We hire out tenth-scale electric race cars at our own tracks, and our own mechanics mend them. Steering servos are what we replace most: gears strip, water gets in, and the slow ones make the cars dull to drive. I want our own high-voltage digital steering servo, about 5,000 a year for new cars and spares, at a landed cost near €45. A mechanic with a screwdriver should be able to change any stripped gear at the bench.

At 7.4 V it must give 16 kg cm and turn 60 degrees in 0.05 s, with 90 degrees of travel each way from centre. It should hold 0.4 N m for as long as a driver leans on the wheel. Assume the full 16 kg pulls on the horn 10 mm from the axis. Play at the horn should stay under 1.5 degrees. The cars run through puddles and get hosed down, so make it IP67. Keep it under 75 g.

It has to drop into the standard tray in every car we own. The opening is 41.5 x 20.5 mm, with fixing holes on 48.5 x 10 mm and a 9 mm wide slot for the lead, low down at the output end. The output axis sits 10 mm from the middle of the body. There is room for 30 mm below the tray's top face and 48 mm over the full height, output included. Our horns have the 25-tooth, 5.9 mm spline and an M3 screw. Receivers give 4.8 to 7.4 V, 8.4 V from a fresh pack, and the usual 1 to 2 ms pulse at 50 Hz, through the three-way 2.54 mm plug. Its contacts carry 3 A steadily, no more.

## Design

**What the steering asks for**

16 kg is 157 N. At 10 mm it makes 1.57 N m, and it also pushes the output shaft sideways. 0.05 s per 60 degrees is 1,200 degrees a second, or 200 rpm. The tray fixes the body at 41 x 20 mm, which leaves 0.25 mm a side. With 1.15 mm walls the gears get a room 17.7 mm wide.

**Power in a 20 mm wide body**

1. *Motor.* A brushless motor would outlast a brushed one, but it needs a three-phase driver and rotor sensing, which add to the cost. I take a bought coreless brushed motor, 17.4 x 22.1 mm: 20,000 rpm free and 23.5 mN m stalled at 6.7 A. It stands upright and takes nearly the whole height below the gears.

2. *Case in four layers.* Holding 0.4 N m takes about 1.6 A, so the winding makes 1.6² x 1.1 ohm = 2.8 W. An all-plastic case is cheapest but keeps that heat in. An all-aluminium case means milling three intricate pieces. So only the layer round the motor is aluminium, bored to 17.45 mm, 0.025 mm a side from the can. The bottom cover, gear deck and top cover are PA6-GF30.

**A ratio with almost no room to move**

3. *Ratio.* Bridge, shunt and lead leave the motor 6.4 A at stall, or 22.3 mN m. At an estimated 74% efficiency, 1.57 N m needs at least 1.57 / (0.0223 x 0.74) = 95.1 : 1. With 4% lost to friction, 200 rpm allows at most 20,000 x 0.96 / 200 = 96 : 1. Pairs of 13:47, 13:47, 12:33 and 12:32 give 95.9.

4. *Four meshes, not three.* If the last pair stays 12:32, two others would have to give 6 : 1 each. That is 78 teeth on 13, a wheel with a 23.4 mm pitch circle at module 0.3, in a 17.7 mm room.

5. *Two gear axes.* The compound gears alternate between the motor's axis and a centre shaft 9 mm away; the output lies 11 mm further on. The stepped gear must therefore turn directly above the motor pinion. A bridge on the deck reaches over that pinion and carries a pin, and the stepped wheel is a hollow bell that fits over the bridge. The centre shaft stands loose on the closed floor of its deck bush, and the top cover keeps it there. Pressed in, it would trap the first gear: to change that, the aluminium case would have to come off, with the sensor wires unsoldered and the motor out.

6. *Tooth materials.* Modules rise from 0.3 to 0.5 with the load. The stepped wheel carries 41 N on a 1.2 mm face: 41 / (1.2 x 0.3 x 0.35) is about 330 MPa, too much for brass, so it is case-hardened steel. The first wheel carries 11.4 N and turns fastest of the wheels, so it is hard-anodised 7075.

**An output shaft that takes the side pull**

7. *Bearings.* Their middles are 12.85 mm apart, one each side of the output gear. The last mesh pushes with 1.57 N m / 8 mm / cos 20° = 209 N. With 157 N at the top of the spline, 20.8 mm above the lower bearing's middle, the upper one carries 157 x 20.8 / 12.85 + 209 x 6.65 / 12.85 = 362 N. The lower one carries 198 N. The open 686 (440 N static) and the MR106ZZ (218 N) hold that. A 5 mm wide shielded upper bearing would push the seal's groove out through the top of the boss.

8. *Output gear.* Spline and upper journal stand in the wet, so it is hardened 420 stainless. Metal injection moulding forms teeth, spline, stop dog and sensor seat together.

9. *Travel and sensing.* The controller keeps within 90 degrees and lugs on the deck stop the dog at 100. At stall the dog presses with 243 N on 5.9 mm², or 41 MPa. A 5 kilohm potentiometer under the output is cheaper than a magnetic encoder. An acetal driver with crush ribs grips its shaft without play.

**Keeping puddles out**

10. Each of the three case joints has a 0.6 mm cord on a spigot, shut in by the next layer's rim and squeezed 23%. Each of the six outside screws has an O-ring under its head. The output O-ring is squeezed only 14%, because it rubs. A silicone grommet flanged on both sides of the wall seals the lead.

**Current, board and wires**

11. The board lies flat beside the motor, pressed on ledges of the case by foam pads. The controller reads a shunt and limits the current to 6.7 A. A stall gets full torque for 1 s, then 1.6 A, about half of what the plug may carry. Two wires go to the motor and three to the potentiometer. No wire crosses the moving joint.

**Making it at 5,000 a year**

- Top cover, deck, bottom cover: injection moulded. Draft is 0.6 degrees, and the deck's core reaches up into the bridge.
- Centre case: extruded, sawn, milled, anodised. One section runs its full length, with the screw channels open to the rooms.
- Wheels and small pinions: turned and hobbed. Each compound pinion's teeth run on as a stub, pressed into a broached hole in its wheel.
- Shaft and pin: cut from stainless wire, hardened, ground. Bushes: turned brass.
- Sensor driver: moulded acetal. Grommet: compression moulded silicone.
- Board: etched and populated. Pads and label: die cut.
- Bought: motor, potentiometer, bearings, shim, seals, screws, lead and plug.

**Assembly**

1. Press the pinions into their wheels, the motor pinion on the motor and the driver into the output gear.
2. Press deck bush, gear pin and lower bearing into the deck.
3. Bring the motor up from below and drive its two screws from above.
4. Slide the first gear under the bridge and drop the centre shaft through it. Add the stepped, output and third gears, and grease them.
5. Close the top cover, with bushes, seal, shim and bearing fitted, by two screws.
6. Fit the potentiometer from below, lining up its flat by sight.
7. Slide the case up over the motor, seat the board, solder, and set the grommet.
8. Fit the bottom cover and four M2 x 30 screws, which form their thread in the top cover.

**Service**

Six screws free the top cover. The third and stepped gears then lift off, and the output gear pulls off the potentiometer's shaft. After them the centre shaft lifts out, and the first gear slides 0.8 mm, clear of bridge and motor pinion, and lifts off too. The motor also needs the bottom cover off and two wires unsoldered.

**Check against the brief**

- 16 kg cm: missed once the winding is warm. Calculated cold, 0.0223 x 95.9 x 0.74 = 1.58 N m, under 1% in hand, and only with greased gears. A 1 s stall heats the copper by 39 K, adds 15% to its resistance and leaves about 1.4 N m. The faster winding below has to give its 22.3 mN m warm; the 74% is still to be tested.
- 0.05 s per 60 degrees: missed from a standstill. Calculated 0.05 s at full speed, with nothing in hand for getting up to it. Before release the motor needs a faster winding that still gives 22.3 mN m, and limiter and bridge have to suit its higher current. The receivers fix the plug, so the bursts have to stay short enough for its contacts.
- 0.4 N m lasting: to be tested; it rests on how well the case sheds heat.
- 90 degrees each way: met, stops at 100.
- 157 N on the horn: to be tested, as the moulded cover and its tabs carry it into the tray. Both bearings hold it by calculation. On a fresh 8.4 V pack the limiter allows 1.67 N m, and the lower bearing then sees 210 N of its 218 N. Above about 76% efficiency it would see too much, so the limiter has to be set by the measured torque.
- Play under 1.5 degrees: to be tested. Teeth and bores add up to about 1.3 degrees. The last mesh gives (0.04 + 0.03) / 8 mm = 0.5 degrees. The loose centre shaft shifts both meshes of the third gear and gives up to 0.03 x (1 + 3 / 6.6) / 8 mm = 0.3 degrees. Play in the output's bearings and the moulded centre distances come on top and have to be added up.
- IP67: to be tested. It covers dipping, not jets, so hosing down needs a test of its own.
- Under 75 g: met. The aim is 62 g; the pieces may add up to about 67 g.
- Tray, spline and plug: met. The body is 41 x 20 mm in 41.5 x 20.5 and the lead's flange 7.5 mm wide in 9. Holes (48.5 x 10 mm), output axis (10 mm), spline (25 teeth, 5.9 mm) and M3 thread match.
- Heights: met, 26.6 mm of 30 below the tray's top face and 43.3 mm of 48 overall.
- Supply and signal: to be tested, as the circuit and its program are only outlined. The plug sees more than 3 A in short bursts, in hard starts and for the first 1 s of a stall; its maker has to confirm them.
- Any gear changed with a screwdriver: missed for the motor pinion, which is changed with its motor and needs soldering. The other four gears come out once the top cover is off. Before release the motor's wires need a plug inside the case that carries the stall current, and room for it has to be found. The model doesn't have this plug yet, nor the faster winding with its limiter and bridge: it still has the soldered motor wires and the present motor.
- €45: not costed; quotes have to settle it. The brushed motor, potentiometer, moulded covers, extruded case and moulded output gear serve it.

Weak spots still open: there is no clutch, so running into a stop at full speed after a sensor fault can dent the lug, and a knock on a wheel reaches the teeth. Before release both blows have to be worked out, and lug and teeth sized for them. The outside screws form their threads in plastic, which wears with each opening; they need metal inserts and machine screws, which aren't in the model yet.

design.py (build123d, millimetres) builds the pieces and their assembly, and ends with product, the parts list, where each made piece names the folder of its shop programs. Its other words: bodies: what moves as one, the first standing still; joins: how the copies of a body hold; joints: a tree, each at 0 in the pose drawn; stops: copies that meet at the end of a range; couples: gears, screws, belts and cables; cables: drawn only; order: each copy with the way it comes from, and how far; show: about six seconds of the product at work; stands: false if it is held, hung or bolted down; mounted: what a wall, door or bench holds; yearly: how many are made in a year; spec: the ratings, loads, sizes and flows of such a product; drives: what moves each axis; tools: tool points with their payload. Part 1 of 2:

FILE: design.py
"""Standard-size waterproof digital servo: 16 kg cm, 0.05 s per 60 degrees at 7.4 V."""
import math
from functools import cache

from build123d import *


# The four layers of the case share one origin, on the floor under the middle of the case.
LENGTH, WIDTH, CORNER_R = 41, 20, 1.8
CASE_Z, DECK_Z, COVER_Z = 4.5, 20.3, 24  # the faces on which the layers bear, each behind its seam
WALL, DRAFT, LEAD_IN = 1.15, 0.6, 0.3
FIT = 0.05  # play a side where one layer locates the next
OUTPUT_X = 10

# Top cover, outside
TAB_Z, TAB_T, TAB_SPAN, TAB_R = 26.6, 2.5, 54.8, 1
MOUNT_PITCH, MOUNT_D, MOUNT_SLOT, SLOT_R = (48.5, 10), 4.5, 2.6, 0.4  # standard servo tray, 48 to 49 x 10
RIB_T, RIB_H, RIB_FLAT, RIB_L, RIB_R = 1.3, 1.9, 2.2, 6.4, 2
SHOULDER_FRONT, SHOULDER_REAR, SHOULDER_R = (-18.6, 32.2), (4.5, 34.2), 6
BAR_W, BAR_R, BAR_INSET = 3.5, 1.65, 0.2
HOOD_W, HOOD_Z, NOSE_X, NOSE_R, EDGE_R, SOFT_R = 18.9, 37.5, -14.2, 2, 0.35, 0.2
TURRET_R, TURRET_BLEND = 9.65, 6
RINGS = ((7, 38.5), (5.9, 39.5))
PAD_R, PAD_H, PAD_ANGLE = 8.2, 0.4, 78
LABEL_X, LABEL_SIZE, LABEL_R, LABEL_T, LABEL_RECESS = -6.7, (13, 15.8), 0.5, 0.1, 0.2
SHAFT_HOLE_D = 6.7

# Screws
CASE_SCREW_PITCH, CASE_SCREW, CASE_HEAD = (36, 15), (2, 30), (3.8, 0.8)
RELIEF_R, RELIEF_H = 2.1, 0.9
TOP_SCREW_X, TOP_SCREW_Y, TOP_SCREW_Z = 3.4, 8, 36.1
TOP_SCREW, TOP_HEAD, NOTCH_R, PILLAR_W, PILLAR_Y = (1.6, 15), (3.2, 1.3), 1.7, 3, 9.8
SMALL_SCREW_D, MOTOR_SCREW_L, SENSOR_SCREW_L = 1.6, 3, 4
SCREW_PLAY, PILOT_RATIO = 0.2, 0.8
POST_R, SIDE_POST_R, POST_BLEND = 1.9, 1.6, 1

# Seals. At each case joint a round cord is stretched on the spigot of one layer, and the rim of the next closes its groove.
SEAM_W, SEAM_CHAMFER = 0.15, 0.2
CASE_CORD, GLAND_W, GLAND_H, RIM_T, SPIGOT_R = 0.6, 0.7, 0.45, 0.4, 1.4  # stretched 5%, squeezed 23%, groove filled to 85%
RIM_H, SPIGOT_INSET = GLAND_H - SEAM_W, RIM_T + GLAND_W
SCREW_CORD, SCREW_GLAND = 0.5, (0.6, 0.4)
SHAFT_CORD, SHAFT_GLAND = 1.2, (8.05, 1.45)  # squeezed only 14%, as it turns
SHIM, SHIM_PLAY = (6.1, 12, 0.2), 0.1  # the floor of that gland, between seal and bearing
WIRE_D, LEAD_Z = 1.3, 3.45
GROMMET_H, GROMMET_NOSE, GROMMET_R = 2.4, (6.3, 5.9), 0.5
GROMMET_NECK, GROMMET_FLANGE, GROMMET_SQUEEZE = 5.5, (1.2, 7.5, 3.4), 0.15  # a flange on each side of the wall; squeeze a side in its notch

# Gears as (module, teeth, profile shift). Ratio 47/13 x 47/13 x 33/12 x 32/12 = 95.9
SHIFT, BACKLASH, PRESSURE_ANGLE = 0.35, 0.02, 20
FINE_PINION, FINE_WHEEL = (0.3, 13, SHIFT), (0.3, 47, -SHIFT)  # first mesh: the finest hob is module 0.3
MID_PINION, MID_WHEEL = (0.4, 12, SHIFT), (0.4, 33, -SHIFT)
LAST_PINION, LAST_WHEEL = (0.5, 12, SHIFT), (0.5, 32, -SHIFT)
FIRST_BACKLASH = 0.07  # the first wheel's teeth are cut thinner, to leave room for their hard coat
OUTPUT_ROOT_R = 0.2  # the moulded teeth of the output gear get no root fillet from a hob
CENTRE_X = OUTPUT_X - LAST_WHEEL[0] * (LAST_PINION[1] + LAST_WHEEL[1]) / 2
MOTOR_X = CENTRE_X - MID_WHEEL[0] * (MID_PINION[1] + MID_WHEEL[1]) / 2
BORE_D, SHAFT_D, PRESS, EDGE_BREAK, STUB_CHAMFER = 2, 1.97, 0.02, 0.1, 0.2  # with the teeth's play, the bores give the output about 1.3 degrees of backlash
FIRST_FACE, STEPPED_FACE, THIRD_FACE, OUTPUT_FACE = 1, 1.2, 2, 3.5
BELL_D, BELL_BORE, BELL_H, BELL_WEB = 10, 8.4, 5, 1.5
# Gears that overlap rest GEAR_GAP apart: their END_FLOAT, 0.1 of rock on their shafts, and 0.1 for the mouldings
END_FLOAT, GEAR_GAP = 0.15, 0.35
# Pinions as (gear, length of the full teeth, stub diameter, stub length, pilot drill of the wheel)
FIRST_PINION = (FINE_PINION, STEPPED_FACE + 2 * GEAR_GAP, 4.1, FIRST_FACE, 3.6)
STEPPED_PINION = (MID_PINION, THIRD_FACE + GEAR_GAP, 5, BELL_WEB, 4.4)
THIRD_PINION = (LAST_PINION, 3.8, 6.2, THIRD_FACE, 5.5)
MOTOR_PINION_L, MOTOR_PINION_Z = 1.8, 24.35
BUSH_D, BUSH_L, BUSH_BOSS_D, BUSH_PROUD = 4, 2.4, 6, 0.2
DECK_BUSH, DECK_BUSH_FLANGE, DECK_BUSH_FLOOR = (4.4, 1), (5, 0.25), 0.25  # the centre shaft stands loose on its floor
# Heights of the gears, each resting on its seat
PLATE_Z = 24.3
DECK_BUSH_Z, FIRST_Z = PLATE_Z - DECK_BUSH[1], PLATE_Z + DECK_BUSH_FLANGE[1]
STEPPED_Z = FIRST_Z + FIRST_FACE + GEAR_GAP
BRIDGE_Z = STEPPED_Z + BELL_H - BELL_WEB
THIRD_Z = FIRST_Z + FIRST_FACE + FIRST_PINION[1]
THIRD_WHEEL_Z = THIRD_Z + THIRD_PINION[1]
OUTPUT_Z = THIRD_WHEEL_Z - GEAR_GAP - OUTPUT_FACE
COVER_BUSH_Z = THIRD_WHEEL_Z + THIRD_FACE + END_FLOAT

# Output gear: 25-tooth servo spline, 5.9 across, with an M3 horn screw
SPLINE_TEETH, SPLINE_D, SPLINE_ROOT_D, SPLINE_L, SPLINE_TOP, SPLINE_CHAMFER = 25, 5.9, 5.3, 4, 43.3, 0.4
SPLINE_RUN_OUT = 0.6  # a cone that leads seal and bearing onto the journal, and stops the horn 0.4 above the boss
HORN_SCREW_D, HORN_THREAD_L, HORN_DRILL_D, HORN_DRILL_L, DRILL_POINT = 3, 5.5, 2.5, 7, 118
JOURNAL_D, HUB_D, COLLAR_D, WEB_RECESS, OUTPUT_CORE = 5.99, 6.8, 7.6, (12, 2.2), (3, 34)  # both journals slip into their bearings
# Bearings as (bore, outside, width, thickness of the rings), one on each side of the gear, their middles 12.85 apart.
# With 157 N on the horn and 209 N at the mesh, the upper one bears 362 N at worst and the lower one 198 N.
UPPER_BEARING, UPPER_BEARING_Z = (6, 13, 3.5, 0.9), COVER_BUSH_Z + BUSH_PROUD  # 686, 440 N static
LOWER_BEARING, LOWER_BEARING_Z = (6, 10, 3, 0.5), 21  # MR106ZZ, 218 N static
SEAT_PRESS, SEAT_WALL, SEAT_RELIEF = 0.06, 0.95, 0.25
HUB_Z, COLLAR_Z = LOWER_BEARING_Z + LOWER_BEARING[2], UPPER_BEARING_Z - END_FLOAT
# The controller keeps within TRAVEL and brakes from full speed in 5 degrees; the stops lie 10 degrees further on.
TRAVEL, STOP = 90, 100
DOG_R, DOG_ANGLE, DOG_Z, LUG_R, LUG_END = 7.6, 18, 24.55, 5.3, 134  # at stall the dog presses a solid lug with 243 N on 5.9 mm2
# The cover is centred on a pilot round the lower bearing by its two side posts and a rib, and clocked by two keys
PILOT_TOP, PILOT_BORE_R, PILOT_CRUSH, PILOT_RIB_R, PLATE_PLAY = 27.1, 7.85, 0.02, 0.8, 0.2
PILOT_R = math.hypot(OUTPUT_X - TOP_SCREW_X, TOP_SCREW_Y) - SIDE_POST_R
PILOT_RIB_X = OUTPUT_X + PILOT_R + PILOT_RIB_R
KEY_X, KEY_SIZE = -13.5, (2.4, 1, 2)

# Motor and sensor
MOTOR_D, MOTOR_L, MOTOR_TOP, MOTOR_EDGE = 17.4, 22.1, 23.2, 0.9
MOTOR_BOSS, MOTOR_CAP, MOTOR_COIL, MOTOR_SHAFT_D = (5, 1), (13, 1.6), (15, 0.7, 3.6, 15), 2
MOTOR_KNURL_D, MOTOR_SCREW_Y, MOTOR_TAG_Y, MOTOR_TAG_L = 2.04, 6, 1.5, 8.4
SENSOR_D, SENSOR_H, SENSOR_COLLAR, SENSOR_EAR_T, SENSOR_TOP = 9, 3.8, (4, 0.8), 0.6, 19.8
SENSOR_EAR = (-1.5, 6.2)  # off its middle, so that it fits one way round only
SENSOR_SHAFT, SENSOR_TAG_X, SENSOR_TAG_PITCH, SENSOR_TAG_L = (2.5, 0.75), 3, 1.6, 1.6  # shaft as (diameter, axis to flat)
# The acetal driver is pressed into the output gear. Three crush ribs in its bore grip the sensor's shaft, two of them on the flat
DRIVER, DRIVER_L, DRIVER_PRESS = (4.2, 1.65), 3.5, 0.06
DRIVER_PLAY, DRIVER_GRIP, DRIVER_RIB_W, DRIVER_RIB_Y = 0.1, 0.01, 0.25, 0.7  # play and grip a side, before the gear closes the bore

# Rooms inside the case
FLOOR_T, MOTOR_WELL, CEILING_Z, ROOF_Z, HAUNCH = 1, 0.2, 23, 36.3, 0.8
BOSS_RIB_T, BOSS_RIB_ANGLES = 1, (-65, 0, 65)
BRIDGE_D, BRIDGE_WALL_Z, BRIDGE_CEILING, BRIDGE_FLAT, PIN_SEAT_Z = 7.6, 27.8, 26.45, 1.5, 27.15
CRADLE_D, CRADLE_T, CRADLE_MOUTH_X, BAY_W, BAY_END_X, POCKET_R = 17.45, 1.1, -16, 16.2, 18.7, 1.6
POST_W, POST_Y = 3.4, 7.8
REGISTER, TONGUE_H = (7, 16.8, 1.5), 1.2  # milled, as the extruded bay strays by 0.25
POCKET_X, POCKET_W = (0.4, 19.1), 17.2
BOARD_Z, BOARD_T, BOARD_PLAY, BOARD_NOTCH = 7.2, 1, 0.1, (2.4, 2.4)
PAD_X, PAD_Y, PAD_SIZE, PAD_T, PAD_SQUEEZE, PAD_CORNER_R = 9, 7.3, (13, 2.2), 2, 0.6, 0.5
FLOOR_RIB_T, FLOOR_RIB_PITCH, FLOOR_RIBS = 0.8, 3.6, 4
LEAD_PADS = [(14, y) for y in (-4, -1.9, 0.2)]
MOTOR_PADS = [(7.5, y) for y in (-MOTOR_TAG_Y, MOTOR_TAG_Y)]
SENSOR_PADS = [(17.2, y) for y in (-3.2, -1.6, 0)]
POWER_HOLE_D, SIGNAL_HOLE_D, MOTOR_WIRE_D, SENSOR_WIRE_D = 1, 0.6, 1.2, 0.8
PLUG_SIZE, PLUG_PITCH = (14, 7.9, 2.7), 2.54  # three-way servo socket, 2.54 pitch
SENSOR_LOOP = (8.6, 12.3, 2.4)  # x, z and radius of the slack that lets the board come out of the case
LEAD_SAG_X, PLUG_X = 45, 80

UP = (Align.CENTER, Align.CENTER, Align.MIN)
DOWN = (Align.CENTER, Align.CENTER, Align.MAX)
CASE_SCREWS = [(i * CASE_SCREW_PITCH[0] / 2, j * CASE_SCREW_PITCH[1] / 2) for i in (-1, 1) for j in (-1, 1)]
TOP_SCREWS = [(TOP_SCREW_X, j * TOP_SCREW_Y) for j in (-1, 1)]
MOTOR_SCREWS = [(MOTOR_X, j * MOTOR_SCREW_Y) for j in (-1, 1)]
SENSOR_SCREWS = [(OUTPUT_X + SENSOR_EAR[0], j * SENSOR_EAR[1]) for j in (-1, 1)]
SENSOR_Z = SENSOR_TOP - SENSOR_H
SHIM_Z = UPPER_BEARING_Z + UPPER_BEARING[2] + SHIM_PLAY
SHAFT_Z, SHAFT_TOP = DECK_BUSH_Z + DECK_BUSH_FLOOR, COVER_BUSH_Z + BUSH_L - END_FLOAT


def level(z):
    return Plane.XY.offset(z)


def at_height(points, z):
    return [(x, y, z) for x, y in points]


def polar(radius, angle):
    return radius * math.cos(angle), radius * math.sin(angle)


def edges_at(part, z):
    return part.edges().filter_by(lambda e: abs(e.bounding_box().min.Z - z) + abs(e.bounding_box().max.Z - z) < 1e-4)


def round_edge(part, diameter, z):
    return edges_at(part, z).filter_by(GeomType.CIRCLE).filter_by(lambda e: abs(2 * e.radius - diameter) < 1e-4)


def drafted(outline, start_z, end_z):
    """A prism that has this outline at start_z and narrows by the mould's draft toward end_z."""
    with BuildPart() as prism:
        extrude(level(start_z) * outline, amount=end_z - start_z, dir=(0, 0, 1))
        walls = prism.faces().filter_by(lambda f: abs(f.normal_at().Z) < 0.01)
        draft(walls, Plane((0, 0, start_z), z_dir=(0, 0, end_z - start_z)), DRAFT)
    return prism.part


def sector(inner, outer, height, angle, drafted_outside=False):
    """A piece of a ring that stands on z = 0 and is centred on +X."""
    lean = height * math.tan(math.radians(DRAFT)) * drafted_outside
    with BuildPart() as ring:
        with BuildSketch(Plane.XZ.rotated((0, 0, -angle / 2))):
            Polygon((inner, 0), (outer, 0), (outer - lean, height), (inner, height), align=None)
        revolve(axis=Axis.Z, revolution_arc=angle)
    return ring.part


def core_pin(tip_d, length, align):
    """A hole as a drafted pin leaves it: tip_d at its far end."""
    radii = (tip_d / 2 + length * math.tan(math.radians(DRAFT)), tip_d / 2)
    with BuildPart() as pin:
        Cone(*(radii if align == UP else radii[::-1]), length, align=align)
    return pin.part


# ---------------------------------------------------------------- outlines

def case_outline(inset=0.0):
    with BuildSketch() as outline:
        RectangleRounded(LENGTH - 2 * inset, WIDTH - 2 * inset, CORNER_R - inset)
    return outline.sketch


def spigot_outline(outset=0.0):
    """The spigot on which a case seal is stretched."""
    inset = SPIGOT_INSET - outset
    with BuildSketch() as outline:
        RectangleRounded(LENGTH - 2 * inset, WIDTH - 2 * inset, SPIGOT_R + outset)
    return outline.sketch


def flatted_circle(diameter, flat):
    with BuildSketch() as outline:
        Circle(diameter / 2)
        with Locations((flat, 0)):
            Rectangle(diameter, diameter, align=(Align.MIN, Align.CENTER), mode=Mode.SUBTRACT)
    return outline.sketch


def corner_blocks(radius):
    """The four corners of the case, each rounded about its screw."""
    reach = 4 * radius
    with BuildSketch() as blocks:
        with Locations([(x + math.copysign(reach / 2 - radius, x), y + math.copysign(reach / 2 - radius, y)) for x, y in CASE_SCREWS]):
            RectangleRounded(reach, reach, radius)
    return blocks.sketch


def mouth_outline(inset=0.0, side_posts=True):
    """The inside of a moulded layer, less its screw posts."""
    with BuildSketch() as mouth:
        Rectangle(LENGTH - 2 * (WALL + inset), WIDTH - 2 * (WALL + inset))
        add(corner_blocks(POST_R + inset), mode=Mode.SUBTRACT)
        if side_posts:
            with Locations(TOP_SCREWS):
                Circle(SIDE_POST_R + inset, mode=Mode.SUBTRACT)
        on_wall = lambda v: min(LENGTH / 2 - abs(v.X), WIDTH / 2 - abs(v.Y)) < WALL + inset + 1e-4
        fillet(mouth.vertices().filter_by(on_wall), POST_BLEND - inset)
    return mouth.sketch


def hood_outline(inset=0.0):
    """The raised part of the top cover: straight sides that swell into the round turret."""
    with BuildSketch() as hood:
        with Locations((OUTPUT_X, 0)):
            Rectangle(OUTPUT_X + LENGTH / 2 - inset, HOOD_W - 2 * inset, align=(Align.MAX, Align.CENTER))
            Circle(TURRET_R - inset)
        fillet(hood.vertices().filter_by(lambda v: 0 < v.X < OUTPUT_X and abs(v.Y) > 1), TURRET_BLEND)
    return hood.sketch


def tip_radius(gear):
    module, teeth, shift = gear
    return module * (teeth / 2 + 1 + shift)


def half_tooth(gear, radius, backlash):
    """Half the angle that an involute tooth covers at this radius."""
    module, teeth, shift = gear
    alpha, pitch = math.radians(PRESSURE_ANGLE), module * teeth / 2
    involute = lambda angle: math.tan(angle) - angle
    thickness = module * (math.pi / 2 + 2 * shift * math.tan(alpha)) - backlash
    return thickness / (2 * pitch) + involute(alpha) - involute(math.acos(min(pitch * math.cos(alpha) / radius, 1)))


def gear_outline(gear, backlash=BACKLASH):
    """Spur teeth, the first on +X."""
    module, teeth, _ = gear
    tip, step = tip_radius(gear), 2 * math.pi / teeth
    root = tip - 2.25 * module
    flank = [(r, half_tooth(gear, r, backlash)) for r in (root, (root + tip) / 2, tip)]
    arcs = []
    for middle in (k * step for k in range(teeth)):
        arcs += [[polar(r, middle - half) for r, half in flank],
                 [polar(tip, middle + side * flank[-1][1]) for side in (-1, 0, 1)],
                 [polar(r, middle + half) for r, half in reversed(flank)],
                 [polar(root, middle + turn) for turn in (flank[0][1], step / 2, step - flank[0][1])]]
    return Face(Wire([Edge.make_three_point_arc(*points) for points in arcs]))


def socket_points(pinion):
    """The toothed hole of a wheel, pressed tight on the stub teeth of its pinion."""
    gear, _, stub_d, _, pilot_d = pinion
    inner, outer = pilot_d / 2, stub_d / 2 - PRESS
    flank = [(r, half_tooth(gear, r, BACKLASH + PRESS)) for r in (inner, (inner + outer) / 2, outer)]
    tooth = [(r, -half) for r, half in flank] + [(outer, 0)] + flank[::-1] + [(inner, math.pi / gear[1])]
    return [polar(r, 2 * math.pi * k / gear[1] + turn) for k in range(gear[1]) for r, turn in tooth]


def spline_points():
    step = 2 * math.pi / SPLINE_TEETH
    tooth = [(SPLINE_ROOT_D, -0.39), (SPLINE_D, -0.12), (SPLINE_D, 0.12), (SPLINE_ROOT_D, 0.39)]
    return [polar(d / 2, (k + share) * step) for k in range(SPLINE_TEETH) for d, share in tooth]


# ---------------------------------------------------------------- case

def nose_wedge(inset=0.0):
    """All that lies in front of the 45 degree nose."""
    x, reach = NOSE_X + inset * math.sqrt(2), 12
    with BuildPart() as wedge:
        with BuildSketch(Plane.XZ):
            Polygon((x + 1, HOOD_Z + 1), (x - reach, HOOD_Z + 1), (x - reach, HOOD_Z - reach), align=None)
        extrude(amount=WIDTH, both=True)
    return wedge.part


def cover_hood():
    foot = SHOULDER_FRONT[1] - 0.5
    with BuildPart() as hood:
        add(drafted(hood_outline(), foot, HOOD_Z))
        add(nose_wedge(), mode=Mode.SUBTRACT)
        slanted = hood.edges().filter_by(GeomType.LINE).filter_by(lambda e: 0.6 < abs(e.tangent_at(0.5).Z) < 0.8)
        fillet(slanted, NOSE_R)
        fillet(edges_at(hood, HOOD_Z), EDGE_R)
    return hood.part


def cover_bar():
    """The rounded cross bar under the nose."""
    with BuildPart() as bar:
        with Locations((BAR_INSET + (BAR_W - LENGTH) / 2, 0, SHOULDER_REAR[1])):
            Box(BAR_W, WIDTH - 2 * BAR_INSET, BAR_W, align=DOWN)
        fillet(bar.edges().sort_by(Axis.Z)[4:], BAR_R)
    return bar.part


def cover_tabs():
    top, root = TAB_Z + TAB_T, LENGTH / 2
    with BuildSketch() as plate:
        RectangleRounded(TAB_SPAN, WIDTH, TAB_R)
        with GridLocations(*MOUNT_PITCH, 2, 2):
            Circle(MOUNT_D / 2, mode=Mode.SUBTRACT)
        with GridLocations(TAB_SPAN, MOUNT_PITCH[1], 2, 2):
            Rectangle(TAB_SPAN - MOUNT_PITCH[0], MOUNT_SLOT, mode=Mode.SUBTRACT)
        lips = plate.vertices().filter_by(lambda v: abs(abs(abs(v.Y) - MOUNT_PITCH[1] / 2) - MOUNT_SLOT / 2) < 1e-4)
        fillet(lips, SLOT_R)
    with BuildPart() as tabs:
        add(drafted(plate.sketch, TAB_Z, top))
        fillet(edges_at(tabs, top), SOFT_R)
        with BuildSketch(Plane.XZ) as rib:
            Polygon((root - WALL, top), (root + RIB_L, top), (root + RIB_FLAT, top + RIB_H), (root - WALL, top + RIB_H), align=None)
            fillet(rib.vertices().sort_by(Axis.X)[2], RIB_R)
            mirror(about=Plane.YZ)
        extrude(amount=RIB_T / 2, both=True)
    return tabs.part


@cache
def cover_skin():
    """The outside of the top cover, as one solid."""
    front_z, rear_z = SHOULDER_FRONT[1], SHOULDER_REAR[1]
    with BuildPart() as skin:
        extrude(level(TAB_Z) * case_outline(), amount=COVER_Z - RIM_H - TAB_Z)
        add(drafted(case_outline(), TAB_Z, HOOD_Z))
        with BuildSketch(Plane.XZ) as above:
            Polygon((-LENGTH, front_z), SHOULDER_FRONT, SHOULDER_REAR, (LENGTH, rear_z), (LENGTH, HOOD_Z), (-LENGTH, HOOD_Z), align=None)
            fillet(above.vertices().filter_by(lambda v: abs(v.X) < LENGTH / 2), SHOULDER_R)
        extrude(amount=WIDTH, both=True, mode=Mode.SUBTRACT)
        shoulder = skin.edges().filter_by(lambda e: e.bounding_box().min.Z > front_z - 0.01)
        fillet(shoulder.filter_by(lambda e: abs(e.center().Y) > 1 or abs(e.center().X) > LENGTH / 2 - 1), SOFT_R)
        add([cover_tabs(), cover_bar(), cover_hood()])
        # pillars under the top screws, and the notches for their heads
        with Locations((TOP_SCREW_X, 0, TOP_SCREW_Z)):
            Box(PILLAR_W, 2 * PILLAR_Y, PILLAR_W, align=DOWN)
        with BuildSketch(level(TOP_SCREW_Z)):
            with Locations(TOP_SCREWS):
                Circle(NOTCH_R)
            with Locations([(x, y + math.copysign(NOTCH_R, y)) for x, y in TOP_SCREWS]):
                Rectangle(PILLAR_W, 2 * NOTCH_R)
        extrude(amount=HOOD_Z - TOP_SCREW_Z, mode=Mode.SUBTRACT)
        # stepped boss, blended at its foot, with three pads round it
        with Locations((OUTPUT_X, 0, HOOD_Z)):
            for radius, top in RINGS:
                Cylinder(radius, top - HOOD_Z, align=UP)
        for radius, z in (*RINGS, (RINGS[0][0], HOOD_Z)):
            fillet(round_edge(skin, 2 * radius, z), EDGE_R)
        with Locations((OUTPUT_X, 0, HOOD_Z)):
            for angle in (0, 120, 240):
                add(sector(RINGS[1][0], PAD_R, PAD_H, PAD_ANGLE), rotation=(0, 0, angle))
        with BuildSketch(level(HOOD_Z)):
            with Locations((LABEL_X, 0)):
                RectangleRounded(LABEL_SIZE[0] + 0.4, LABEL_SIZE[1] + 0.4, LABEL_R)
        extrude(amount=-LABEL_RECESS, mode=Mode.SUBTRACT)
    return skin.part


def head_gland(screw_d):
    """The pocket for the O-ring under a screw head, as (radius, depth)."""
    return screw_d / 2 + SCREW_GLAND[0], SCREW_GLAND[1]


@cache
def cover_room():
    """The gear room in the top cover, with the holes that open into it."""
    low_z, rear_z = SHOULDER_FRONT[1] - WALL, SHOULDER_REAR[1] - WALL
    _, outside, wide, _ = UPPER_BEARING
    boss_r, gland_z = outside / 2 + SEAT_WALL, SHIM_Z + SHIM[2]
    with BuildPart() as room:
        add(drafted(mouth_outline(), COVER_Z, rear_z))
        with Locations((TOP_SCREW_X, 0, low_z)):
            Box(LENGTH, WIDTH, rear_z - low_z, align=(Align.MAX, Align.CENTER, Align.MIN), mode=Mode.SUBTRACT)
        with BuildPart() as upper:
            add(drafted(hood_outline(WALL), low_z, ROOF_Z))
            fillet(edges_at(upper, ROOF_Z), EDGE_R)
            add(nose_wedge(WALL), mode=Mode.SUBTRACT)
            add([drafted(corner, ROOF_Z, low_z) for corner in corner_blocks(POST_R + 0.2).faces()], mode=Mode.SUBTRACT)
        # posts round the top screws, widened under the notches, and the rib that grips the deck's pilot with them
        for points, radius in ((TOP_SCREWS, SIDE_POST_R + 0.01), ([(PILOT_RIB_X, 0)], PILOT_RIB_R)):
            with Locations(at_height(points, COVER_Z)):
                Cone(radius, radius + 0.14, ROOF_Z - COVER_Z, align=UP, mode=Mode.SUBTRACT)
        with Locations(at_height(TOP_SCREWS, ROOF_Z)):
            Cylinder(NOTCH_R + HAUNCH, ROOF_Z - TOP_SCREW_Z + SCREW_GLAND[1] + WALL, align=DOWN, mode=Mode.SUBTRACT)
        # bosses for the bushes and the bearing, tied to each other, to the posts and to the turret by ribs
        with BuildSketch(level(UPPER_BEARING_Z)):
            with Locations((MOTOR_X, 0), (CENTRE_X, 0)):
                Circle(BUSH_BOSS_D / 2)
            Rectangle(OUTPUT_X - MOTOR_X, BOSS_RIB_T)
            with Locations((CENTRE_X, 0)):
                Rectangle(BUSH_BOSS_D, BUSH_D, align=(Align.MIN, Align.CENTER))
            with Locations((OUTPUT_X, 0)):
                Circle(boss_r)
            to_posts = [math.degrees(math.atan2(y, x - OUTPUT_X)) for x, y in TOP_SCREWS]
            for angles, thick in ((BOSS_RIB_ANGLES, BOSS_RIB_T), (to_posts, SIDE_POST_R + HAUNCH)):
                with Locations([Location((OUTPUT_X, 0), angle) for angle in angles]):
                    Rectangle(TURRET_R, thick, align=(Align.MIN, Align.CENTER))
        extrude(amount=ROOF_Z - UPPER_BEARING_Z, mode=Mode.SUBTRACT)
        # seats of the bushes, the bearing, the shim and the shaft seal
        with Locations((MOTOR_X, 0, UPPER_BEARING_Z), (CENTRE_X, 0, UPPER_BEARING_Z)):
            Cylinder(BUSH_D / 2 - PRESS, COVER_BUSH_Z + BUSH_L - UPPER_BEARING_Z, align=UP)
            Cone(BUSH_D / 2 - PRESS + LEAD_IN, BUSH_D / 2 - PRESS, LEAD_IN, align=UP)
        with Locations((OUTPUT_X, 0, UPPER_BEARING_Z)):
            Cylinder((outside - SEAT_PRESS) / 2, wide, align=UP)
            Cone(outside / 2 + LEAD_IN, (outside - SEAT_PRESS) / 2, LEAD_IN, align=UP)
            Cylinder((SHIM[1] + SHIM_PLAY) / 2, gland_z - UPPER_BEARING_Z, align=UP)
        with Locations((OUTPUT_X, 0, gland_z)):
            Cylinder(SHAFT_GLAND[0] / 2, SHAFT_GLAND[1], align=UP)
            Cone(SHAFT_GLAND[0] / 2 + STUB_CHAMFER, SHAFT_GLAND[0] / 2, LEAD_IN, align=UP)
            Cylinder(SHAFT_HOLE_D / 2, RINGS[-1][1] - gland_z, align=UP)
        extrude(level(COVER_Z) * case_outline(RIM_T), amount=-RIM_H)
        # pilot holes of the case screws, the lower halves of the top screws' holes
        with Locations(at_height(CASE_SCREWS, COVER_Z)):
            add(core_pin(CASE_SCREW[0] * PILOT_RATIO, RELIEF_H + CASE_SCREW[1] + 0.7 - COVER_Z, UP))
            Cylinder((CASE_SCREW[0] + SCREW_PLAY) / 2, CASE_SCREW[0], align=UP)
        with Locations(at_height(TOP_SCREWS, COVER_Z)):
            add(core_pin(TOP_SCREW[0] + SCREW_PLAY, (TOP_SCREW_Z - COVER_Z) / 2, UP))
    return room.part


def make_top_cover():
    with BuildPart() as cover:
        add(cover_skin())
        add(cover_room(), mode=Mode.SUBTRACT)
        with Locations(at_height(TOP_SCREWS, TOP_SCREW_Z)):
            Cylinder(*head_gland(TOP_SCREW[0]), align=DOWN, mode=Mode.SUBTRACT)
            add(core_pin(TOP_SCREW[0] + SCREW_PLAY, (TOP_SCREW_Z - COVER_Z) / 2, DOWN), mode=Mode.SUBTRACT)
    return cover.part


@cache
def deck_room():
    """What is hollowed out of the deck from below."""
    with BuildPart() as room:
        extrude(level(DECK_Z) * mouth_outline(FIT), amount=CEILING_Z - DECK_Z)
        chamfer(edges_at(room, CEILING_Z), HAUNCH)
        with BuildPart() as motor_seat:
            with Locations((MOTOR_X, 0, DECK_Z)):
                Cylinder(MOTOR_D / 2 + FIT, MOTOR_TOP - DECK_Z, align=UP)
            chamfer(edges_at(motor_seat, MOTOR_TOP), HAUNCH)
        extrude(level(DECK_Z) * case_outline(RIM_T), amount=-RIM_H)
        add(sensor_mount(), mode=Mode.SUBTRACT)
        with Locations((MOTOR_X, 0, MOTOR_TOP)):
            Cylinder(MOTOR_BOSS[0] / 2 + FIT / 2, BRIDGE_CEILING - MOTOR_TOP, align=UP)
            Cone(MOTOR_BOSS[0] / 2 + FIT / 2 + LEAD_IN, MOTOR_BOSS[0] / 2 + FIT / 2, LEAD_IN, align=UP)
        with Locations((OUTPUT_X, 0, SENSOR_TOP)):
            Cylinder(SENSOR_COLLAR[0] / 2 + FIT, LOWER_BEARING_Z - SEAT_RELIEF - SENSOR_TOP, align=UP)
            Cone(SENSOR_COLLAR[0] / 2 + FIT + LEAD_IN, SENSOR_COLLAR[0] / 2 + FIT, LEAD_IN, align=UP)
        with Locations(at_height(SENSOR_SCREWS, SENSOR_Z)):
            Cylinder(SMALL_SCREW_D * PILOT_RATIO / 2, SENSOR_SCREW_L + 0.1, align=UP)
    return room.part


@cache
def sensor_mount():
    """The lower bearing's boss and two posts, which carry the sensor. A tongue on each post enters the register of the centre case to clock the deck."""
    x, inner, boss_r = SENSOR_SCREWS[0][0], SENSOR_D / 2 + 0.2, LOWER_BEARING[1] / 2 + WALL
    with BuildSketch() as posts:
        with Locations([(x, j * (inner + POST_Y) / 2) for j in (-1, 1)]):
            RectangleRounded(POST_W, POST_Y - inner, HAUNCH)
    with BuildPart() as mount:
        with Locations((x, 0, DECK_Z)):
            Box(POST_W - 2 * HAUNCH, REGISTER[1] - 2 * FIT, TONGUE_H, align=DOWN)
        chamfer(edges_at(mount, DECK_Z - TONGUE_H).filter_by(Axis.X), LEAD_IN)
        with Locations((x, 0, DECK_Z)):
            Box(POST_W, 2 * SENSOR_EAR[1], TONGUE_H, align=DOWN, mode=Mode.SUBTRACT)
        add([drafted(post, DECK_Z, SENSOR_Z) for post in posts.faces()])
        with BuildSketch(level(DECK_Z)):
            with Locations((x, 0)):
                Rectangle(POST_W + 0.2, WIDTH - 2 * HAUNCH)
        extrude(amount=CEILING_Z - DECK_Z, taper=-DRAFT)
        with Locations((OUTPUT_X, 0, SENSOR_TOP)):
            Cone(boss_r, boss_r + FIT, CEILING_Z - SENSOR_TOP, align=UP)
    return mount.part


def deck_pilot():
    """A wall round the output axis that centres the cover. It ends in the two lugs that stop the output gear's dog."""
    outer, high, lug_start = PILOT_R + PILOT_CRUSH, PILOT_TOP - COVER_Z, STOP + DOG_ANGLE / 2
    with BuildPart() as pilot:
        add(sector(LUG_R, outer, high, 2 * LUG_END, drafted_outside=True))
        chamfer(edges_at(pilot, high).filter_by(GeomType.CIRCLE).sort_by(SortBy.RADIUS)[-1], LEAD_IN)
        add(sector(LUG_R - 1, PILOT_BORE_R, high, 2 * lug_start), mode=Mode.SUBTRACT)
    return pilot.part


def deck_keys():
    """Two blocks that clock the cover by its side walls."""
    long, thick, high = KEY_SIZE
    outer = WIDTH / 2 - WALL - FIT
    with BuildPart() as keys:
        with Locations([(KEY_X, j * (outer - thick / 2), COVER_Z) for j in (-1, 1)]):
            Box(long, thick, high, align=UP)
        chamfer(edges_at(keys, COVER_Z + high).filter_by(lambda e: abs(e.center().Y) > outer - 0.01), LEAD_IN)
    return keys.part


def make_gear_deck():
    _, outside, _, ring_t = LOWER_BEARING
    with BuildPart() as deck:
        # skirt, seal spigot, and the plate, notched for the cover's rib
        add(drafted(case_outline(), DECK_Z - RIM_H, COVER_Z - GLAND_H))
        chamfer(edges_at(deck, COVER_Z - GLAND_H), SEAM_CHAMFER)
        extrude(level(DECK_Z) * spigot_outline(), amount=COVER_Z - DECK_Z)
        with BuildSketch(level(COVER_Z)):
            add(mouth_outline(PLATE_PLAY))
            with Locations((PILOT_RIB_X, 0)):
                Circle(PILOT_RIB_R + PLATE_PLAY, mode=Mode.SUBTRACT)
        extrude(amount=PLATE_Z - COVER_Z)
        add([sensor_mount(), deck_keys()])
        with Locations((OUTPUT_X, 0, COVER_Z)):
            add(deck_pilot())
        # bridge over the motor pinion, open toward the first wheel
        with BuildSketch(level(PLATE_Z)):
            with Locations((MOTOR_X, 0)):
                add(flatted_circle(BRIDGE_D, BRIDGE_FLAT))
        extrude(amount=BRIDGE_WALL_Z - PLATE_Z, taper=DRAFT)
        with Locations((MOTOR_X, 0, BRIDGE_CEILING)):
            Cylinder(MOTOR_BOSS[0] / 2 - FIT, BRIDGE_Z - BRIDGE_CEILING, align=UP)
        add(deck_room(), mode=Mode.SUBTRACT)
        # seats of the gear pin, the bush and the lower bearing, and the through holes
        for x, diameter, floor, top, lead_in in ((MOTOR_X, SHAFT_D - PRESS, PIN_SEAT_Z, BRIDGE_Z, LEAD_IN),
                                                 (CENTRE_X, DECK_BUSH[0] - SEAT_PRESS, DECK_Z, PLATE_Z, EDGE_BREAK),
                                                 (OUTPUT_X, outside - SEAT_PRESS, LOWER_BEARING_Z, PLATE_Z, LEAD_IN)):
            with Locations((x, 0, top)):
                Cylinder(diameter / 2, top - floor, align=DOWN, mode=Mode.SUBTRACT)
                Cone(diameter / 2, diameter / 2 + lead_in, lead_in, align=DOWN, mode=Mode.SUBTRACT)
        with Locations((OUTPUT_X, 0, LOWER_BEARING_Z)):
            Cylinder(outside / 2 - ring_t, SEAT_RELIEF, align=DOWN, mode=Mode.SUBTRACT)
        for points, diameter in ((CASE_SCREWS, CASE_SCREW[0] + SCREW_PLAY), (TOP_SCREWS, TOP_SCREW[0] * PILOT_RATIO), (MOTOR_SCREWS, SMALL_SCREW_D + SCREW_PLAY)):
            with Locations(at_height(points, PLATE_Z)):
                Hole(diameter / 2)
    return deck.part


def case_section(cradle_d=CRADLE_D):
    """The extruded section: motor cradle, electronics bay, and open channels for the case screws."""
    screw_x, screw_y = CASE_SCREWS[-1]
    channel_d = CASE_SCREW[0] + SCREW_PLAY
    with BuildSketch() as bay:
        with Locations((MOTOR_X, 0)):
            Rectangle(BAY_END_X - MOTOR_X, BAY_W, align=(Align.MIN, Align.CENTER))
            Circle(CRADLE_D / 2 + CRADLE_T, mode=Mode.SUBTRACT)
        fillet(bay.vertices().filter_by(lambda v: v.X < 0), POST_BLEND)
    with BuildSketch() as section:
        add(case_outline())
        add(bay.sketch, mode=Mode.SUBTRACT)
        with Locations((MOTOR_X, 0)):
            Circle(cradle_d / 2, mode=Mode.SUBTRACT)
        with Locations((CRADLE_MOUTH_X, 0)):
            Rectangle(CRADLE_MOUTH_X + screw_x + channel_d / 2 - FIT, 2 * screw_y, align=(Align.MAX, Align.CENTER), mode=Mode.SUBTRACT)
        with Locations(CASE_SCREWS):
            Circle(channel_d / 2, mode=Mode.SUBTRACT)
    return section.sketch


def pocket_outline(inset=0.0):
    with BuildSketch() as pocket:
        with Locations((sum(POCKET_X) / 2, 0)):
            RectangleRounded(POCKET_X[1] - POCKET_X[0] - 2 * inset, POCKET_W - 2 * inset, POCKET_R - inset)
    return pocket.sketch


def make_centre_case():
    with BuildPart() as case:
        extrude(level(CASE_Z) * case_section(), amount=DECK_Z - CASE_Z)
        # a seal spigot at each end
        for z in (CASE_Z, DECK_Z - GLAND_H):
            with BuildSketch(level(z)):
                Rectangle(LENGTH + 1, WIDTH + 1)
                add(spigot_outline(), mode=Mode.SUBTRACT)
            extrude(amount=GLAND_H, mode=Mode.SUBTRACT)
        # broken edge of the cradle, register for the deck's tongues, and the pocket whose ledges seat the board
        with Locations((MOTOR_X, 0, DECK_Z)):
            Cone(CRADLE_D / 2, CRADLE_D / 2 + EDGE_BREAK, EDGE_BREAK, align=DOWN, mode=Mode.SUBTRACT)
        with BuildSketch(level(DECK_Z)):
            with Locations((SENSOR_SCREWS[0][0], 0)):
                RectangleRounded(*REGISTER[:2], POCKET_R)
        extrude(amount=-REGISTER[2], mode=Mode.SUBTRACT)
        extrude(level(CASE_Z) * pocket_outline(), amount=BOARD_Z + BOARD_T - CASE_Z, mode=Mode.SUBTRACT)
    return case.part


@cache
def bottom_room():
    """What is hollowed out of the bottom cover from above."""
    with BuildPart() as room:
        add(drafted(mouth_outline(side_posts=False), CASE_Z, FLOOR_T))
        fillet(edges_at(room, FLOOR_T), EDGE_R)
        extrude(level(FLOOR_T) * corner_blocks(RELIEF_R + FLOOR_T), amount=RELIEF_H, mode=Mode.SUBTRACT)
        with Locations((MOTOR_X, 0, FLOOR_T)):
            Cylinder(MOTOR_CAP[0] / 2 + 0.5, MOTOR_WELL, align=DOWN)
        extrude(level(CASE_Z) * case_outline(RIM_T), amount=RIM_H)
        with Locations((LENGTH / 2, 0, CASE_Z + RIM_H)):
            Box(3 * WALL, GROMMET_NECK - 2 * GROMMET_SQUEEZE, GROMMET_H - 2 * GROMMET_SQUEEZE + RIM_H, align=DOWN)
        with Locations(at_height(CASE_SCREWS, CASE_Z)):
            Cylinder((CASE_SCREW[0] + SCREW_PLAY) / 2, CASE_Z - RELIEF_H - SCREW_GLAND[1], align=DOWN)
    return room.part


def bottom_ribs():
    """Two rows of ribs that enter the centre case to locate the cover, and press the pads that hold the board on its ledges."""
    inner, outer, top = PAD_Y - PAD_SIZE[1] / 2, POCKET_W / 2 - FIT, BOARD_Z - PAD_T + PAD_SQUEEZE
    with BuildSketch() as foot:
        with Locations((0, inner)):
            Rectangle(FLOOR_RIB_T, WIDTH / 2 - HAUNCH - inner, align=(Align.CENTER, Align.MIN))
    with BuildPart() as rib:
        with Locations((0, inner, CASE_Z)):
            Box(FLOOR_RIB_T, outer - inner, top - CASE_Z, align=(Align.CENTER, Align.MIN, Align.MIN))
        chamfer(edges_at(rib, top).sort_by(Axis.Y)[-1], LEAD_IN)
        extrude(level(CASE_Z) * foot.sketch, amount=FLOOR_T - CASE_Z, taper=-DRAFT)
    with BuildPart() as ribs:
        with Locations((PAD_X, 0), Location((PAD_X, 0), 180)):
            with GridLocations(FLOOR_RIB_PITCH, 0, FLOOR_RIBS, 1):
                add(rib.part)
    return ribs.part


def make_bottom_cover():
    with BuildPart() as cover:
        add(drafted(case_outline(), CASE_Z + RIM_H, 0))
        fillet(edges_at(cover, 0), EDGE_R)
        extrude(corner_blocks(RELIEF_R), amount=RELIEF_H, mode=Mode.SUBTRACT)
        with Locations(at_height(CASE_SCREWS, RELIEF_H)):
            Cylinder(*head_gland(CASE_SCREW[0]), align=UP, mode=Mode.SUBTRACT)
        add(bottom_room(), mode=Mode.SUBTRACT)
        add(bottom_ribs())
    return cover.part


def grommet_slot():
    """The way of the flat three-core lead, tight on each core."""
    with BuildSketch(Plane.YZ) as slot:
        with GridLocations(WIRE_D, 0, 3, 1):
            Circle(WIRE_D / 2 - FIT)
        Rectangle(2 * WIRE_D, WIRE_D / 3)
    return slot.sketch


def grommet_blank():
    """Along X; x = 0 is the outside of the end wall."""
    with BuildPart() as blank:
        with BuildSketch(Plane.YZ):
            RectangleRounded(GROMMET_NOSE[1], GROMMET_H, GROMMET_R)
        extrude(amount=GROMMET_NOSE[0])
        Box(WALL + FIT, GROMMET_NECK, GROMMET_H, align=(Align.MAX, Align.CENTER, Align.CENTER))
        with Locations((-WALL - FIT, 0)):
            Box(*GROMMET_FLANGE[:2], GROMMET_H, align=(Align.MAX, Align.CENTER, Align.CENTER))
        with BuildSketch(Plane.YZ):
            RectangleRounded(*GROMMET_FLANGE[1:], GROMMET_R)
        extrude(amount=GROMMET_FLANGE[0])
    return blank.part


def make_grommet():
    with BuildPart() as grommet:
        add(grommet_blank())
        extrude(grommet_slot(), amount=GROMMET_NOSE[0], both=True, mode=Mode.SUBTRACT)
    return grommet.part


def make_label():
    with BuildPart() as label:
        with BuildSketch():
            RectangleRounded(*LABEL_SIZE, LABEL_R)
        extrude(amount=LABEL_T)
    return label.part


def make_insulating_pad():
    with BuildPart() as pad:
        with BuildSketch():
            RectangleRounded(*PAD_SIZE, PAD_CORNER_R)
        extrude(amount=PAD_T)
    return pad.part


def board_outline():
    """About the output axis; the rear corners are cut away for the case screws."""
    with BuildSketch() as outline:
        with Locations((-OUTPUT_X, 0)):
            add(pocket_outline(BOARD_PLAY))
        with Locations([(POCKET_X[1] - BOARD_PLAY - OUTPUT_X, j * (POCKET_W / 2 - BOARD_PLAY)) for j in (-1, 1)]):
            RectangleRounded(2 * BOARD_NOTCH[0], 2 * BOARD_NOTCH[1], POST_BLEND, mode=Mode.SUBTRACT)
    return outline.sketch


def make_control_board():
    with BuildPart() as board:
        extrude(board_outline(), amount=BOARD_T)
        for pads, diameter in ((LEAD_PADS + MOTOR_PADS, POWER_HOLE_D), (SENSOR_PADS, SIGNAL_HOLE_D)):
            with Locations([(x - OUTPUT_X, y) for x, y in pads]):
                Hole(diameter / 2)
    return board.part


# ---------------------------------------------------------------- gear train

def bore_through(length, mouth=EDGE_BREAK):
    """The bore of a pinion or bush, with a chamfer at each end."""
    with BuildPart() as bore:
        Cylinder(BORE_D / 2, length, align=UP)
        Cone(BORE_D / 2 + mouth, BORE_D / 2, mouth, align=UP)
        with Locations((0, 0, length)):
            Cone(BORE_D / 2, BORE_D / 2 + mouth, mouth, align=DOWN)
    return bore.part


def stub_pinion(pinion):
    """A pinion whose teeth run on as stubs, from z = 0, for its wheel to be pressed on."""
    gear, face, stub_d, stub_l, _ = pinion
    with BuildPart() as part:
        extrude(gear_outline(gear), amount=stub_l + face)
        with BuildSketch(Plane.XZ):
            Polygon((stub_d / 2 - STUB_CHAMFER, 0), (stub_d, 0), (stub_d, stub_l), (stub_d / 2, stub_l), (stub_d / 2, STUB_CHAMFER), align=None)
        revolve(axis=Axis.Z, mode=Mode.SUBTRACT)
        add(bore_through(stub_l + face), mode=Mode.SUBTRACT)
    return part.part


def plain_wheel(gear, face, pinion, backlash=BACKLASH):
    """Its pinion enters at z = 0, through a lead-in, and seats on that face."""
    with BuildPart() as wheel:
        with BuildSketch():
            add(gear_outline(gear, backlash))
            Polygon(*socket_points(pinion), align=None, mode=Mode.SUBTRACT)
        extrude(amount=face)
        Cone(pinion[4] / 2 + STUB_CHAMFER, pinion[4] / 2 - STUB_CHAMFER, 2 * STUB_CHAMFER, align=UP, mode=Mode.SUBTRACT)
    return wheel.part


def make_motor_pinion():
    with BuildPart() as pinion:
        extrude(gear_outline(FINE_PINION), amount=MOTOR_PINION_L)
        add(bore_through(MOTOR_PINION_L), mode=Mode.SUBTRACT)
    return pinion.part


def make_first_wheel():
    return plain_wheel(FINE_WHEEL, FIRST_FACE, FIRST_PINION, FIRST_BACKLASH)


def make_first_pinion():
    return stub_pinion(FIRST_PINION)


def make_stepped_wheel():
    with BuildPart() as wheel:
        extrude(gear_outline(FINE_WHEEL), amount=STEPPED_FACE)
        Cylinder(BELL_D / 2, BELL_H, align=UP)
        chamfer(round_edge(wheel, BELL_D, BELL_H), LEAD_IN)
        Cylinder(BELL_BORE / 2, BELL_H - BELL_WEB, align=UP, mode=Mode.SUBTRACT)
        with BuildSketch():
            Polygon(*socket_points(STEPPED_PINION), align=None)
        extrude(amount=BELL_H, mode=Mode.SUBTRACT)
        with Locations((0, 0, BELL_H)):
            Cone(STEPPED_PINION[4] / 2 - STUB_CHAMFER, STEPPED_PINION[4] / 2 + STUB_CHAMFER, 2 * STUB_CHAMFER, align=DOWN, mode=Mode.SUBTRACT)
    return wheel.part


def make_stepped_pinion():
    return stub_pinion(STEPPED_PINION)


def make_third_wheel():
    return plain_wheel(MID_WHEEL, THIRD_FACE, THIRD_PINION)


def make_third_pinion():
    return stub_pinion(THIRD_PINION)


def output_spline():
    """The spline, standing on the journal of the output gear."""
    top = SPLINE_TOP - OUTPUT_Z
    with BuildPart() as spline:
        with BuildSketch(level(top - SPLINE_L)):
            Polygon(*spline_points(), align=None)
        extrude(amount=SPLINE_L)
        with BuildSketch(Plane.XZ):
            Polygon((SPLINE_D / 2 - SPLINE_CHAMFER, top), (SPLINE_D, top), (SPLINE_D, top - SPLINE_CHAMFER - SPLINE_D / 2), align=None)
        revolve(axis=Axis.Z, mode=Mode.SUBTRACT)
    return spline.part


def output_hollow():
    """The flatted seat of the sensor driver, and the cored hole above it."""
    foot, (core_d, core_top) = LOWER_BEARING_Z - OUTPUT_Z, OUTPUT_CORE
    with BuildPart() as hollow:
        extrude(level(foot) * flatted_circle(*DRIVER), amount=DRIVER_L)
        with Locations((0, 0, foot)):
            Cone(DRIVER[0] / 2 + EDGE_BREAK, DRIVER[1] - EDGE_BREAK, DRIVER[0] / 2 - DRIVER[1] + 2 * EDGE_BREAK, align=UP)
        with Locations((0, 0, foot + DRIVER_L)):
            add(core_pin(core_d, core_top - LOWER_BEARING_Z - DRIVER_L, UP))
    return hollow.part


@cache
def output_body():
    """The output gear without its horn thread. z = 0 is the underside of the wheel."""
    foot, hub, collar, run_out = (z - OUTPUT_Z for z in (LOWER_BEARING_Z, HUB_Z, COLLAR_Z, SPLINE_TOP - SPLINE_L))
    journal = JOURNAL_D / 2
    with BuildPart() as gear:
        with BuildSketch() as teeth:
            add(gear_outline(LAST_WHEEL))
            roots = teeth.vertices().filter_by(lambda v: math.hypot(v.X, v.Y) < tip_radius(LAST_WHEEL) - LAST_WHEEL[0])
            fillet(roots, OUTPUT_ROOT_R)
        extrude(amount=OUTPUT_FACE)
        with Locations((0, 0, OUTPUT_FACE)):
            Cone(WEB_RECESS[0] / 2 - EDGE_BREAK, WEB_RECESS[0] / 2, WEB_RECESS[1], align=DOWN, mode=Mode.SUBTRACT)
        # lower journal, hub, collar, upper journal and the run-out of the spline
        with BuildSketch(Plane.XZ):
            Polygon((0, foot), (journal - LEAD_IN, foot), (journal, foot + LEAD_IN), (journal, hub), (HUB_D / 2, hub), (HUB_D / 2 + FIT, 0),
                    (COLLAR_D / 2 + FIT, 0), (COLLAR_D / 2, collar), (journal, collar), (journal, run_out),
                    (SPLINE_ROOT_D / 2 - FIT, run_out + SPLINE_RUN_OUT + EDGE_BREAK), (0, run_out + SPLINE_RUN_OUT + EDGE_BREAK), align=None)
        revolve(axis=Axis.Z)
        add(output_spline())
        with Locations((0, 0, DOG_Z - OUTPUT_Z)):
            add(sector(journal, DOG_R, OUTPUT_Z - DOG_Z, DOG_ANGLE))
        add(output_hollow(), mode=Mode.SUBTRACT)
    return gear.part


def make_output_gear():
    top, point = SPLINE_TOP - OUTPUT_Z, HORN_DRILL_D / 2 / math.tan(math.radians(DRILL_POINT / 2))
    with BuildPart() as gear:
        add(output_body())
        # tapped hole for the horn screw
        with Locations((0, 0, top)):
            Cylinder(HORN_DRILL_D / 2, HORN_DRILL_L, align=DOWN, mode=Mode.SUBTRACT)
            Cylinder(HORN_SCREW_D / 2, HORN_THREAD_L, align=DOWN, mode=Mode.SUBTRACT)
        with Locations((0, 0, top - HORN_DRILL_L)):
            Cone(0, HORN_DRILL_D / 2, point, align=DOWN, mode=Mode.SUBTRACT)
    return gear.part


def driver_bore():
    """Clear of the sensor's shaft but for its ribs, with a funnel at z = 0."""
    diameter, flat = SENSOR_SHAFT
    with BuildPart() as bore:
        with BuildSketch():
            add(flatted_circle(diameter + 2 * DRIVER_PLAY, flat + DRIVER_PLAY))
            with Locations((-diameter / 2, 0), (flat, -DRIVER_RIB_Y), (flat, DRIVER_RIB_Y)):
                Rectangle(flat, DRIVER_RIB_W, mode=Mode.SUBTRACT)
            add(flatted_circle(diameter - 2 * DRIVER_GRIP, flat - DRIVER_GRIP))
        extrude(amount=DRIVER_L)
        Cone(diameter / 2 + LEAD_IN, flat - LEAD_IN, diameter / 2 - flat + 2 * LEAD_IN, align=UP)
    return bore.part

def make_sensor_driver():
    diameter, flat = DRIVER
    with BuildPart() as driver:
        extrude(flatted_circle(diameter + DRIVER_PRESS, flat + DRIVER_PRESS / 2), amount=DRIVER_L)
        chamfer(edges_at(driver, DRIVER_L), LEAD_IN)
        add(driver_bore(), mode=Mode.SUBTRACT)
    return driver.part


def make_centre_shaft():
    """It drops through the first gear into the deck bush, and lifts out again to free that gear. The closed cover traps it."""
    length = SHAFT_TOP - SHAFT_Z
    with BuildPart() as shaft:
        Cylinder(SHAFT_D / 2, length, align=UP)
        chamfer(edges_at(shaft, 0) + edges_at(shaft, length), STUB_CHAMFER)
    return shaft.part


def make_gear_pin():
    with BuildPart() as pin:
        Cylinder(SHAFT_D / 2, SHAFT_TOP - PIN_SEAT_Z, align=UP)
        chamfer(pin.edges().filter_by(GeomType.CIRCLE), STUB_CHAMFER)
    return pin.part


def make_bush():
    with BuildPart() as bush:
        Cylinder(BUSH_D / 2, BUSH_L, align=UP)
        chamfer(bush.edges().filter_by(GeomType.CIRCLE), STUB_CHAMFER)
        add(bore_through(BUSH_L, mouth=LEAD_IN), mode=Mode.SUBTRACT)
    return bush.part


def make_deck_bush():
    """Its flange stops it on the deck and bears the first gear. Its bore is blind, so that the centre shaft stands in it."""
    (diameter, long), (flange_d, flange_t) = DECK_BUSH, DECK_BUSH_FLANGE
    with BuildPart() as bush:
        Cylinder(diameter / 2, long, align=UP)
        chamfer(edges_at(bush, 0), EDGE_BREAK)
        with Locations((0, 0, long)):
            Cylinder(flange_d / 2, flange_t, align=UP)
        with Locations((0, 0, long + flange_t)):
            Cylinder(BORE_D / 2, long + flange_t - DECK_BUSH_FLOOR, align=DOWN, mode=Mode.SUBTRACT)
            Cone(BORE_D / 2, BORE_D / 2 + EDGE_BREAK, EDGE_BREAK, align=DOWN, mode=Mode.SUBTRACT)
    return bush.part


# ---------------------------------------------------------------- bought parts

def make_motor():
    """Mounting face at z = 0, can below it, solder tags toward +X."""
    cap_d, cap_h = MOTOR_CAP
    with BuildPart() as motor:
        Cylinder(MOTOR_D / 2, MOTOR_L - cap_h, align=DOWN)
        chamfer(round_edge(motor, MOTOR_D, 0), MOTOR_EDGE)
        chamfer(round_edge(motor, MOTOR_D, cap_h - MOTOR_L), MOTOR_EDGE / 2)
        Cylinder(cap_d / 2, MOTOR_L, align=DOWN)
        Cylinder(MOTOR_BOSS[0] / 2, MOTOR_BOSS[1], align=UP)
        with Locations([(0, y, cap_h / 2 - MOTOR_L) for _, y in MOTOR_PADS]):
            Box(MOTOR_TAG_L, 1.2, 0.3, align=(Align.MIN, Align.CENTER, Align.CENTER))
        add(make_motor_rotor(play=0.04), mode=Mode.SUBTRACT)
        with Locations([(0, y) for _, y in MOTOR_SCREWS]):
            Cylinder(SMALL_SCREW_D / 2, MOTOR_SCREW_L, align=DOWN, mode=Mode.SUBTRACT)
    return motor.part


def make_motor_rotor(play=0.0):
    """The shaft with its self-supporting winding, a cup round the fixed magnet."""
    coil_d, coil_t, coil_top, coil_l = MOTOR_COIL
    with BuildPart() as rotor:
        with Locations((0, 0, -coil_top + play)):
            Cylinder(coil_d / 2 + play, coil_l + 2 * play, align=DOWN)
            Cylinder(coil_d / 2 - coil_t - play, coil_l - coil_t, align=DOWN, mode=Mode.SUBTRACT)
        with Locations((0, 0, MOTOR_CAP[1] / 2 - MOTOR_L - play)):
            Cylinder(MOTOR_SHAFT_D / 2 + play / 2, MOTOR_L - MOTOR_CAP[1] / 2 + MOTOR_PINION_Z + MOTOR_PINION_L - MOTOR_TOP, align=UP)
        with Locations((0, 0, MOTOR_PINION_Z - MOTOR_TOP)):
            Cylinder(MOTOR_KNURL_D / 2, MOTOR_PINION_L - STUB_CHAMFER, align=UP)
    return rotor.part


def make_sensor():
    """Mounting face at z = 0, body below it, with two ears and three solder tags."""
    with BuildPart() as sensor:
        Cylinder(SENSOR_D / 2, SENSOR_H, align=DOWN)
        Cylinder(SENSOR_COLLAR[0] / 2, SENSOR_COLLAR[1], align=UP)
        with BuildSketch(level(-SENSOR_H)):
            Circle(SENSOR_D / 2)
            with Locations((SENSOR_EAR[0], 0)):
                SlotCenterToCenter(2 * SENSOR_EAR[1], 2 * SMALL_SCREW_D, rotation=90)
            with Locations([(x - OUTPUT_X, y) for x, y in SENSOR_SCREWS]):
                Circle((SMALL_SCREW_D + SCREW_PLAY) / 2, mode=Mode.SUBTRACT)
        extrude(amount=-SENSOR_EAR_T)
        with Locations([(SENSOR_TAG_X, j * SENSOR_TAG_PITCH, -SENSOR_H - SENSOR_EAR_T) for j in (-1, 0, 1)]):
            Box(0.3, 0.9, SENSOR_TAG_L, align=DOWN)
        with Locations((0, 0, SENSOR_COLLAR[1])):
            Cylinder(SENSOR_SHAFT[0] / 2 + 0.02, SENSOR_H, align=DOWN, mode=Mode.SUBTRACT)
    return sensor.part


def make_sensor_shaft():
    flat_z, top = SENSOR_COLLAR[1] + EDGE_BREAK, LOWER_BEARING_Z + DRIVER_L - LEAD_IN - SENSOR_TOP
    with BuildPart() as shaft:
        with Locations((0, 0, flat_z)):
            Cylinder(SENSOR_SHAFT[0] / 2, SENSOR_H + FIT, align=DOWN)
        extrude(level(flat_z) * flatted_circle(*SENSOR_SHAFT), amount=top - flat_z)
        chamfer(edges_at(shaft, top), STUB_CHAMFER)
    return shaft.part


def make_bearing_ring(bearing, outer):
    """The outer ring is drawn with the balls and their cage or shields."""
    bore, outside, wide, ring_t = bearing
    with BuildPart() as ring:
        Cylinder(outside / 2 if outer else bore / 2 + ring_t, wide, align=UP)
        Hole(bore / 2 + ring_t + 0.03 if outer else bore / 2)
        chamfer(ring.edges().filter_by(GeomType.CIRCLE).group_by(SortBy.RADIUS)[-1 if outer else 0], EDGE_BREAK)
        if outer:
            with Locations((0, 0, 0), (0, 0, wide)):
                Cylinder(outside / 2 - ring_t, 0.3, mode=Mode.SUBTRACT)
    return ring.part


def make_shim():
    bore, outside, thick = SHIM
    with BuildPart() as shim:
        Cylinder(outside / 2, thick, align=UP)
        Hole(bore / 2)
    return shim.part


def make_screw(diameter, length, head):
    """Cross-recessed pan head; z = 0 under the head."""
    head_d, head_h = head
    with BuildPart() as screw:
        Cylinder(head_d / 2, head_h, align=UP)
        fillet(edges_at(screw, head_h), 0.55 * head_h)
        Cylinder(diameter / 2, length, align=DOWN)
        chamfer(edges_at(screw, -length), 0.12 * diameter)
        for plane in (Plane.XZ, Plane.YZ):
            with BuildSketch(plane):
                Polygon((-0.2, 0.2), (0.2, 0.2), (0.28 * head_d, head_h), (-0.28 * head_d, head_h), align=None)
            extrude(amount=0.2, both=True, mode=Mode.SUBTRACT)
    return screw.part


def make_o_ring(bore, cord):
    with BuildPart() as ring:
        Torus((bore + cord) / 2, cord / 2)
    return ring.part


def make_case_seal():
    """An O-ring as it lies, stretched on its spigot."""
    with BuildPart() as seal:
        path = spigot_outline(CASE_CORD / 2).wire()
        with BuildSketch(Plane(path @ 0, x_dir=(0, 0, 1), z_dir=path % 0)):
            Circle(CASE_CORD / 2)
        sweep(path=path)
    return seal.part


def make_plug():
    """The wires enter at x = 0; two bevels key it in the receiver."""
    long, wide, high = PLUG_SIZE
    with BuildPart() as plug:
        Box(long, wide, high, align=(Align.MAX, Align.CENTER, Align.MIN))
        chamfer(edges_at(plug, high).filter_by(Axis.X), 0.6)
        with Locations([(-long, j * PLUG_PITCH, high / 2) for j in (-1, 0, 1)]):
            Box(long, 0.9, 0.9, mode=Mode.SUBTRACT)
        with Locations([(-0.6 * long, j * PLUG_PITCH * 0.9, high) for j in (-1, 0, 1)]):
            Box(3, 1.3, 0.8, mode=Mode.SUBTRACT)
    return plug.part
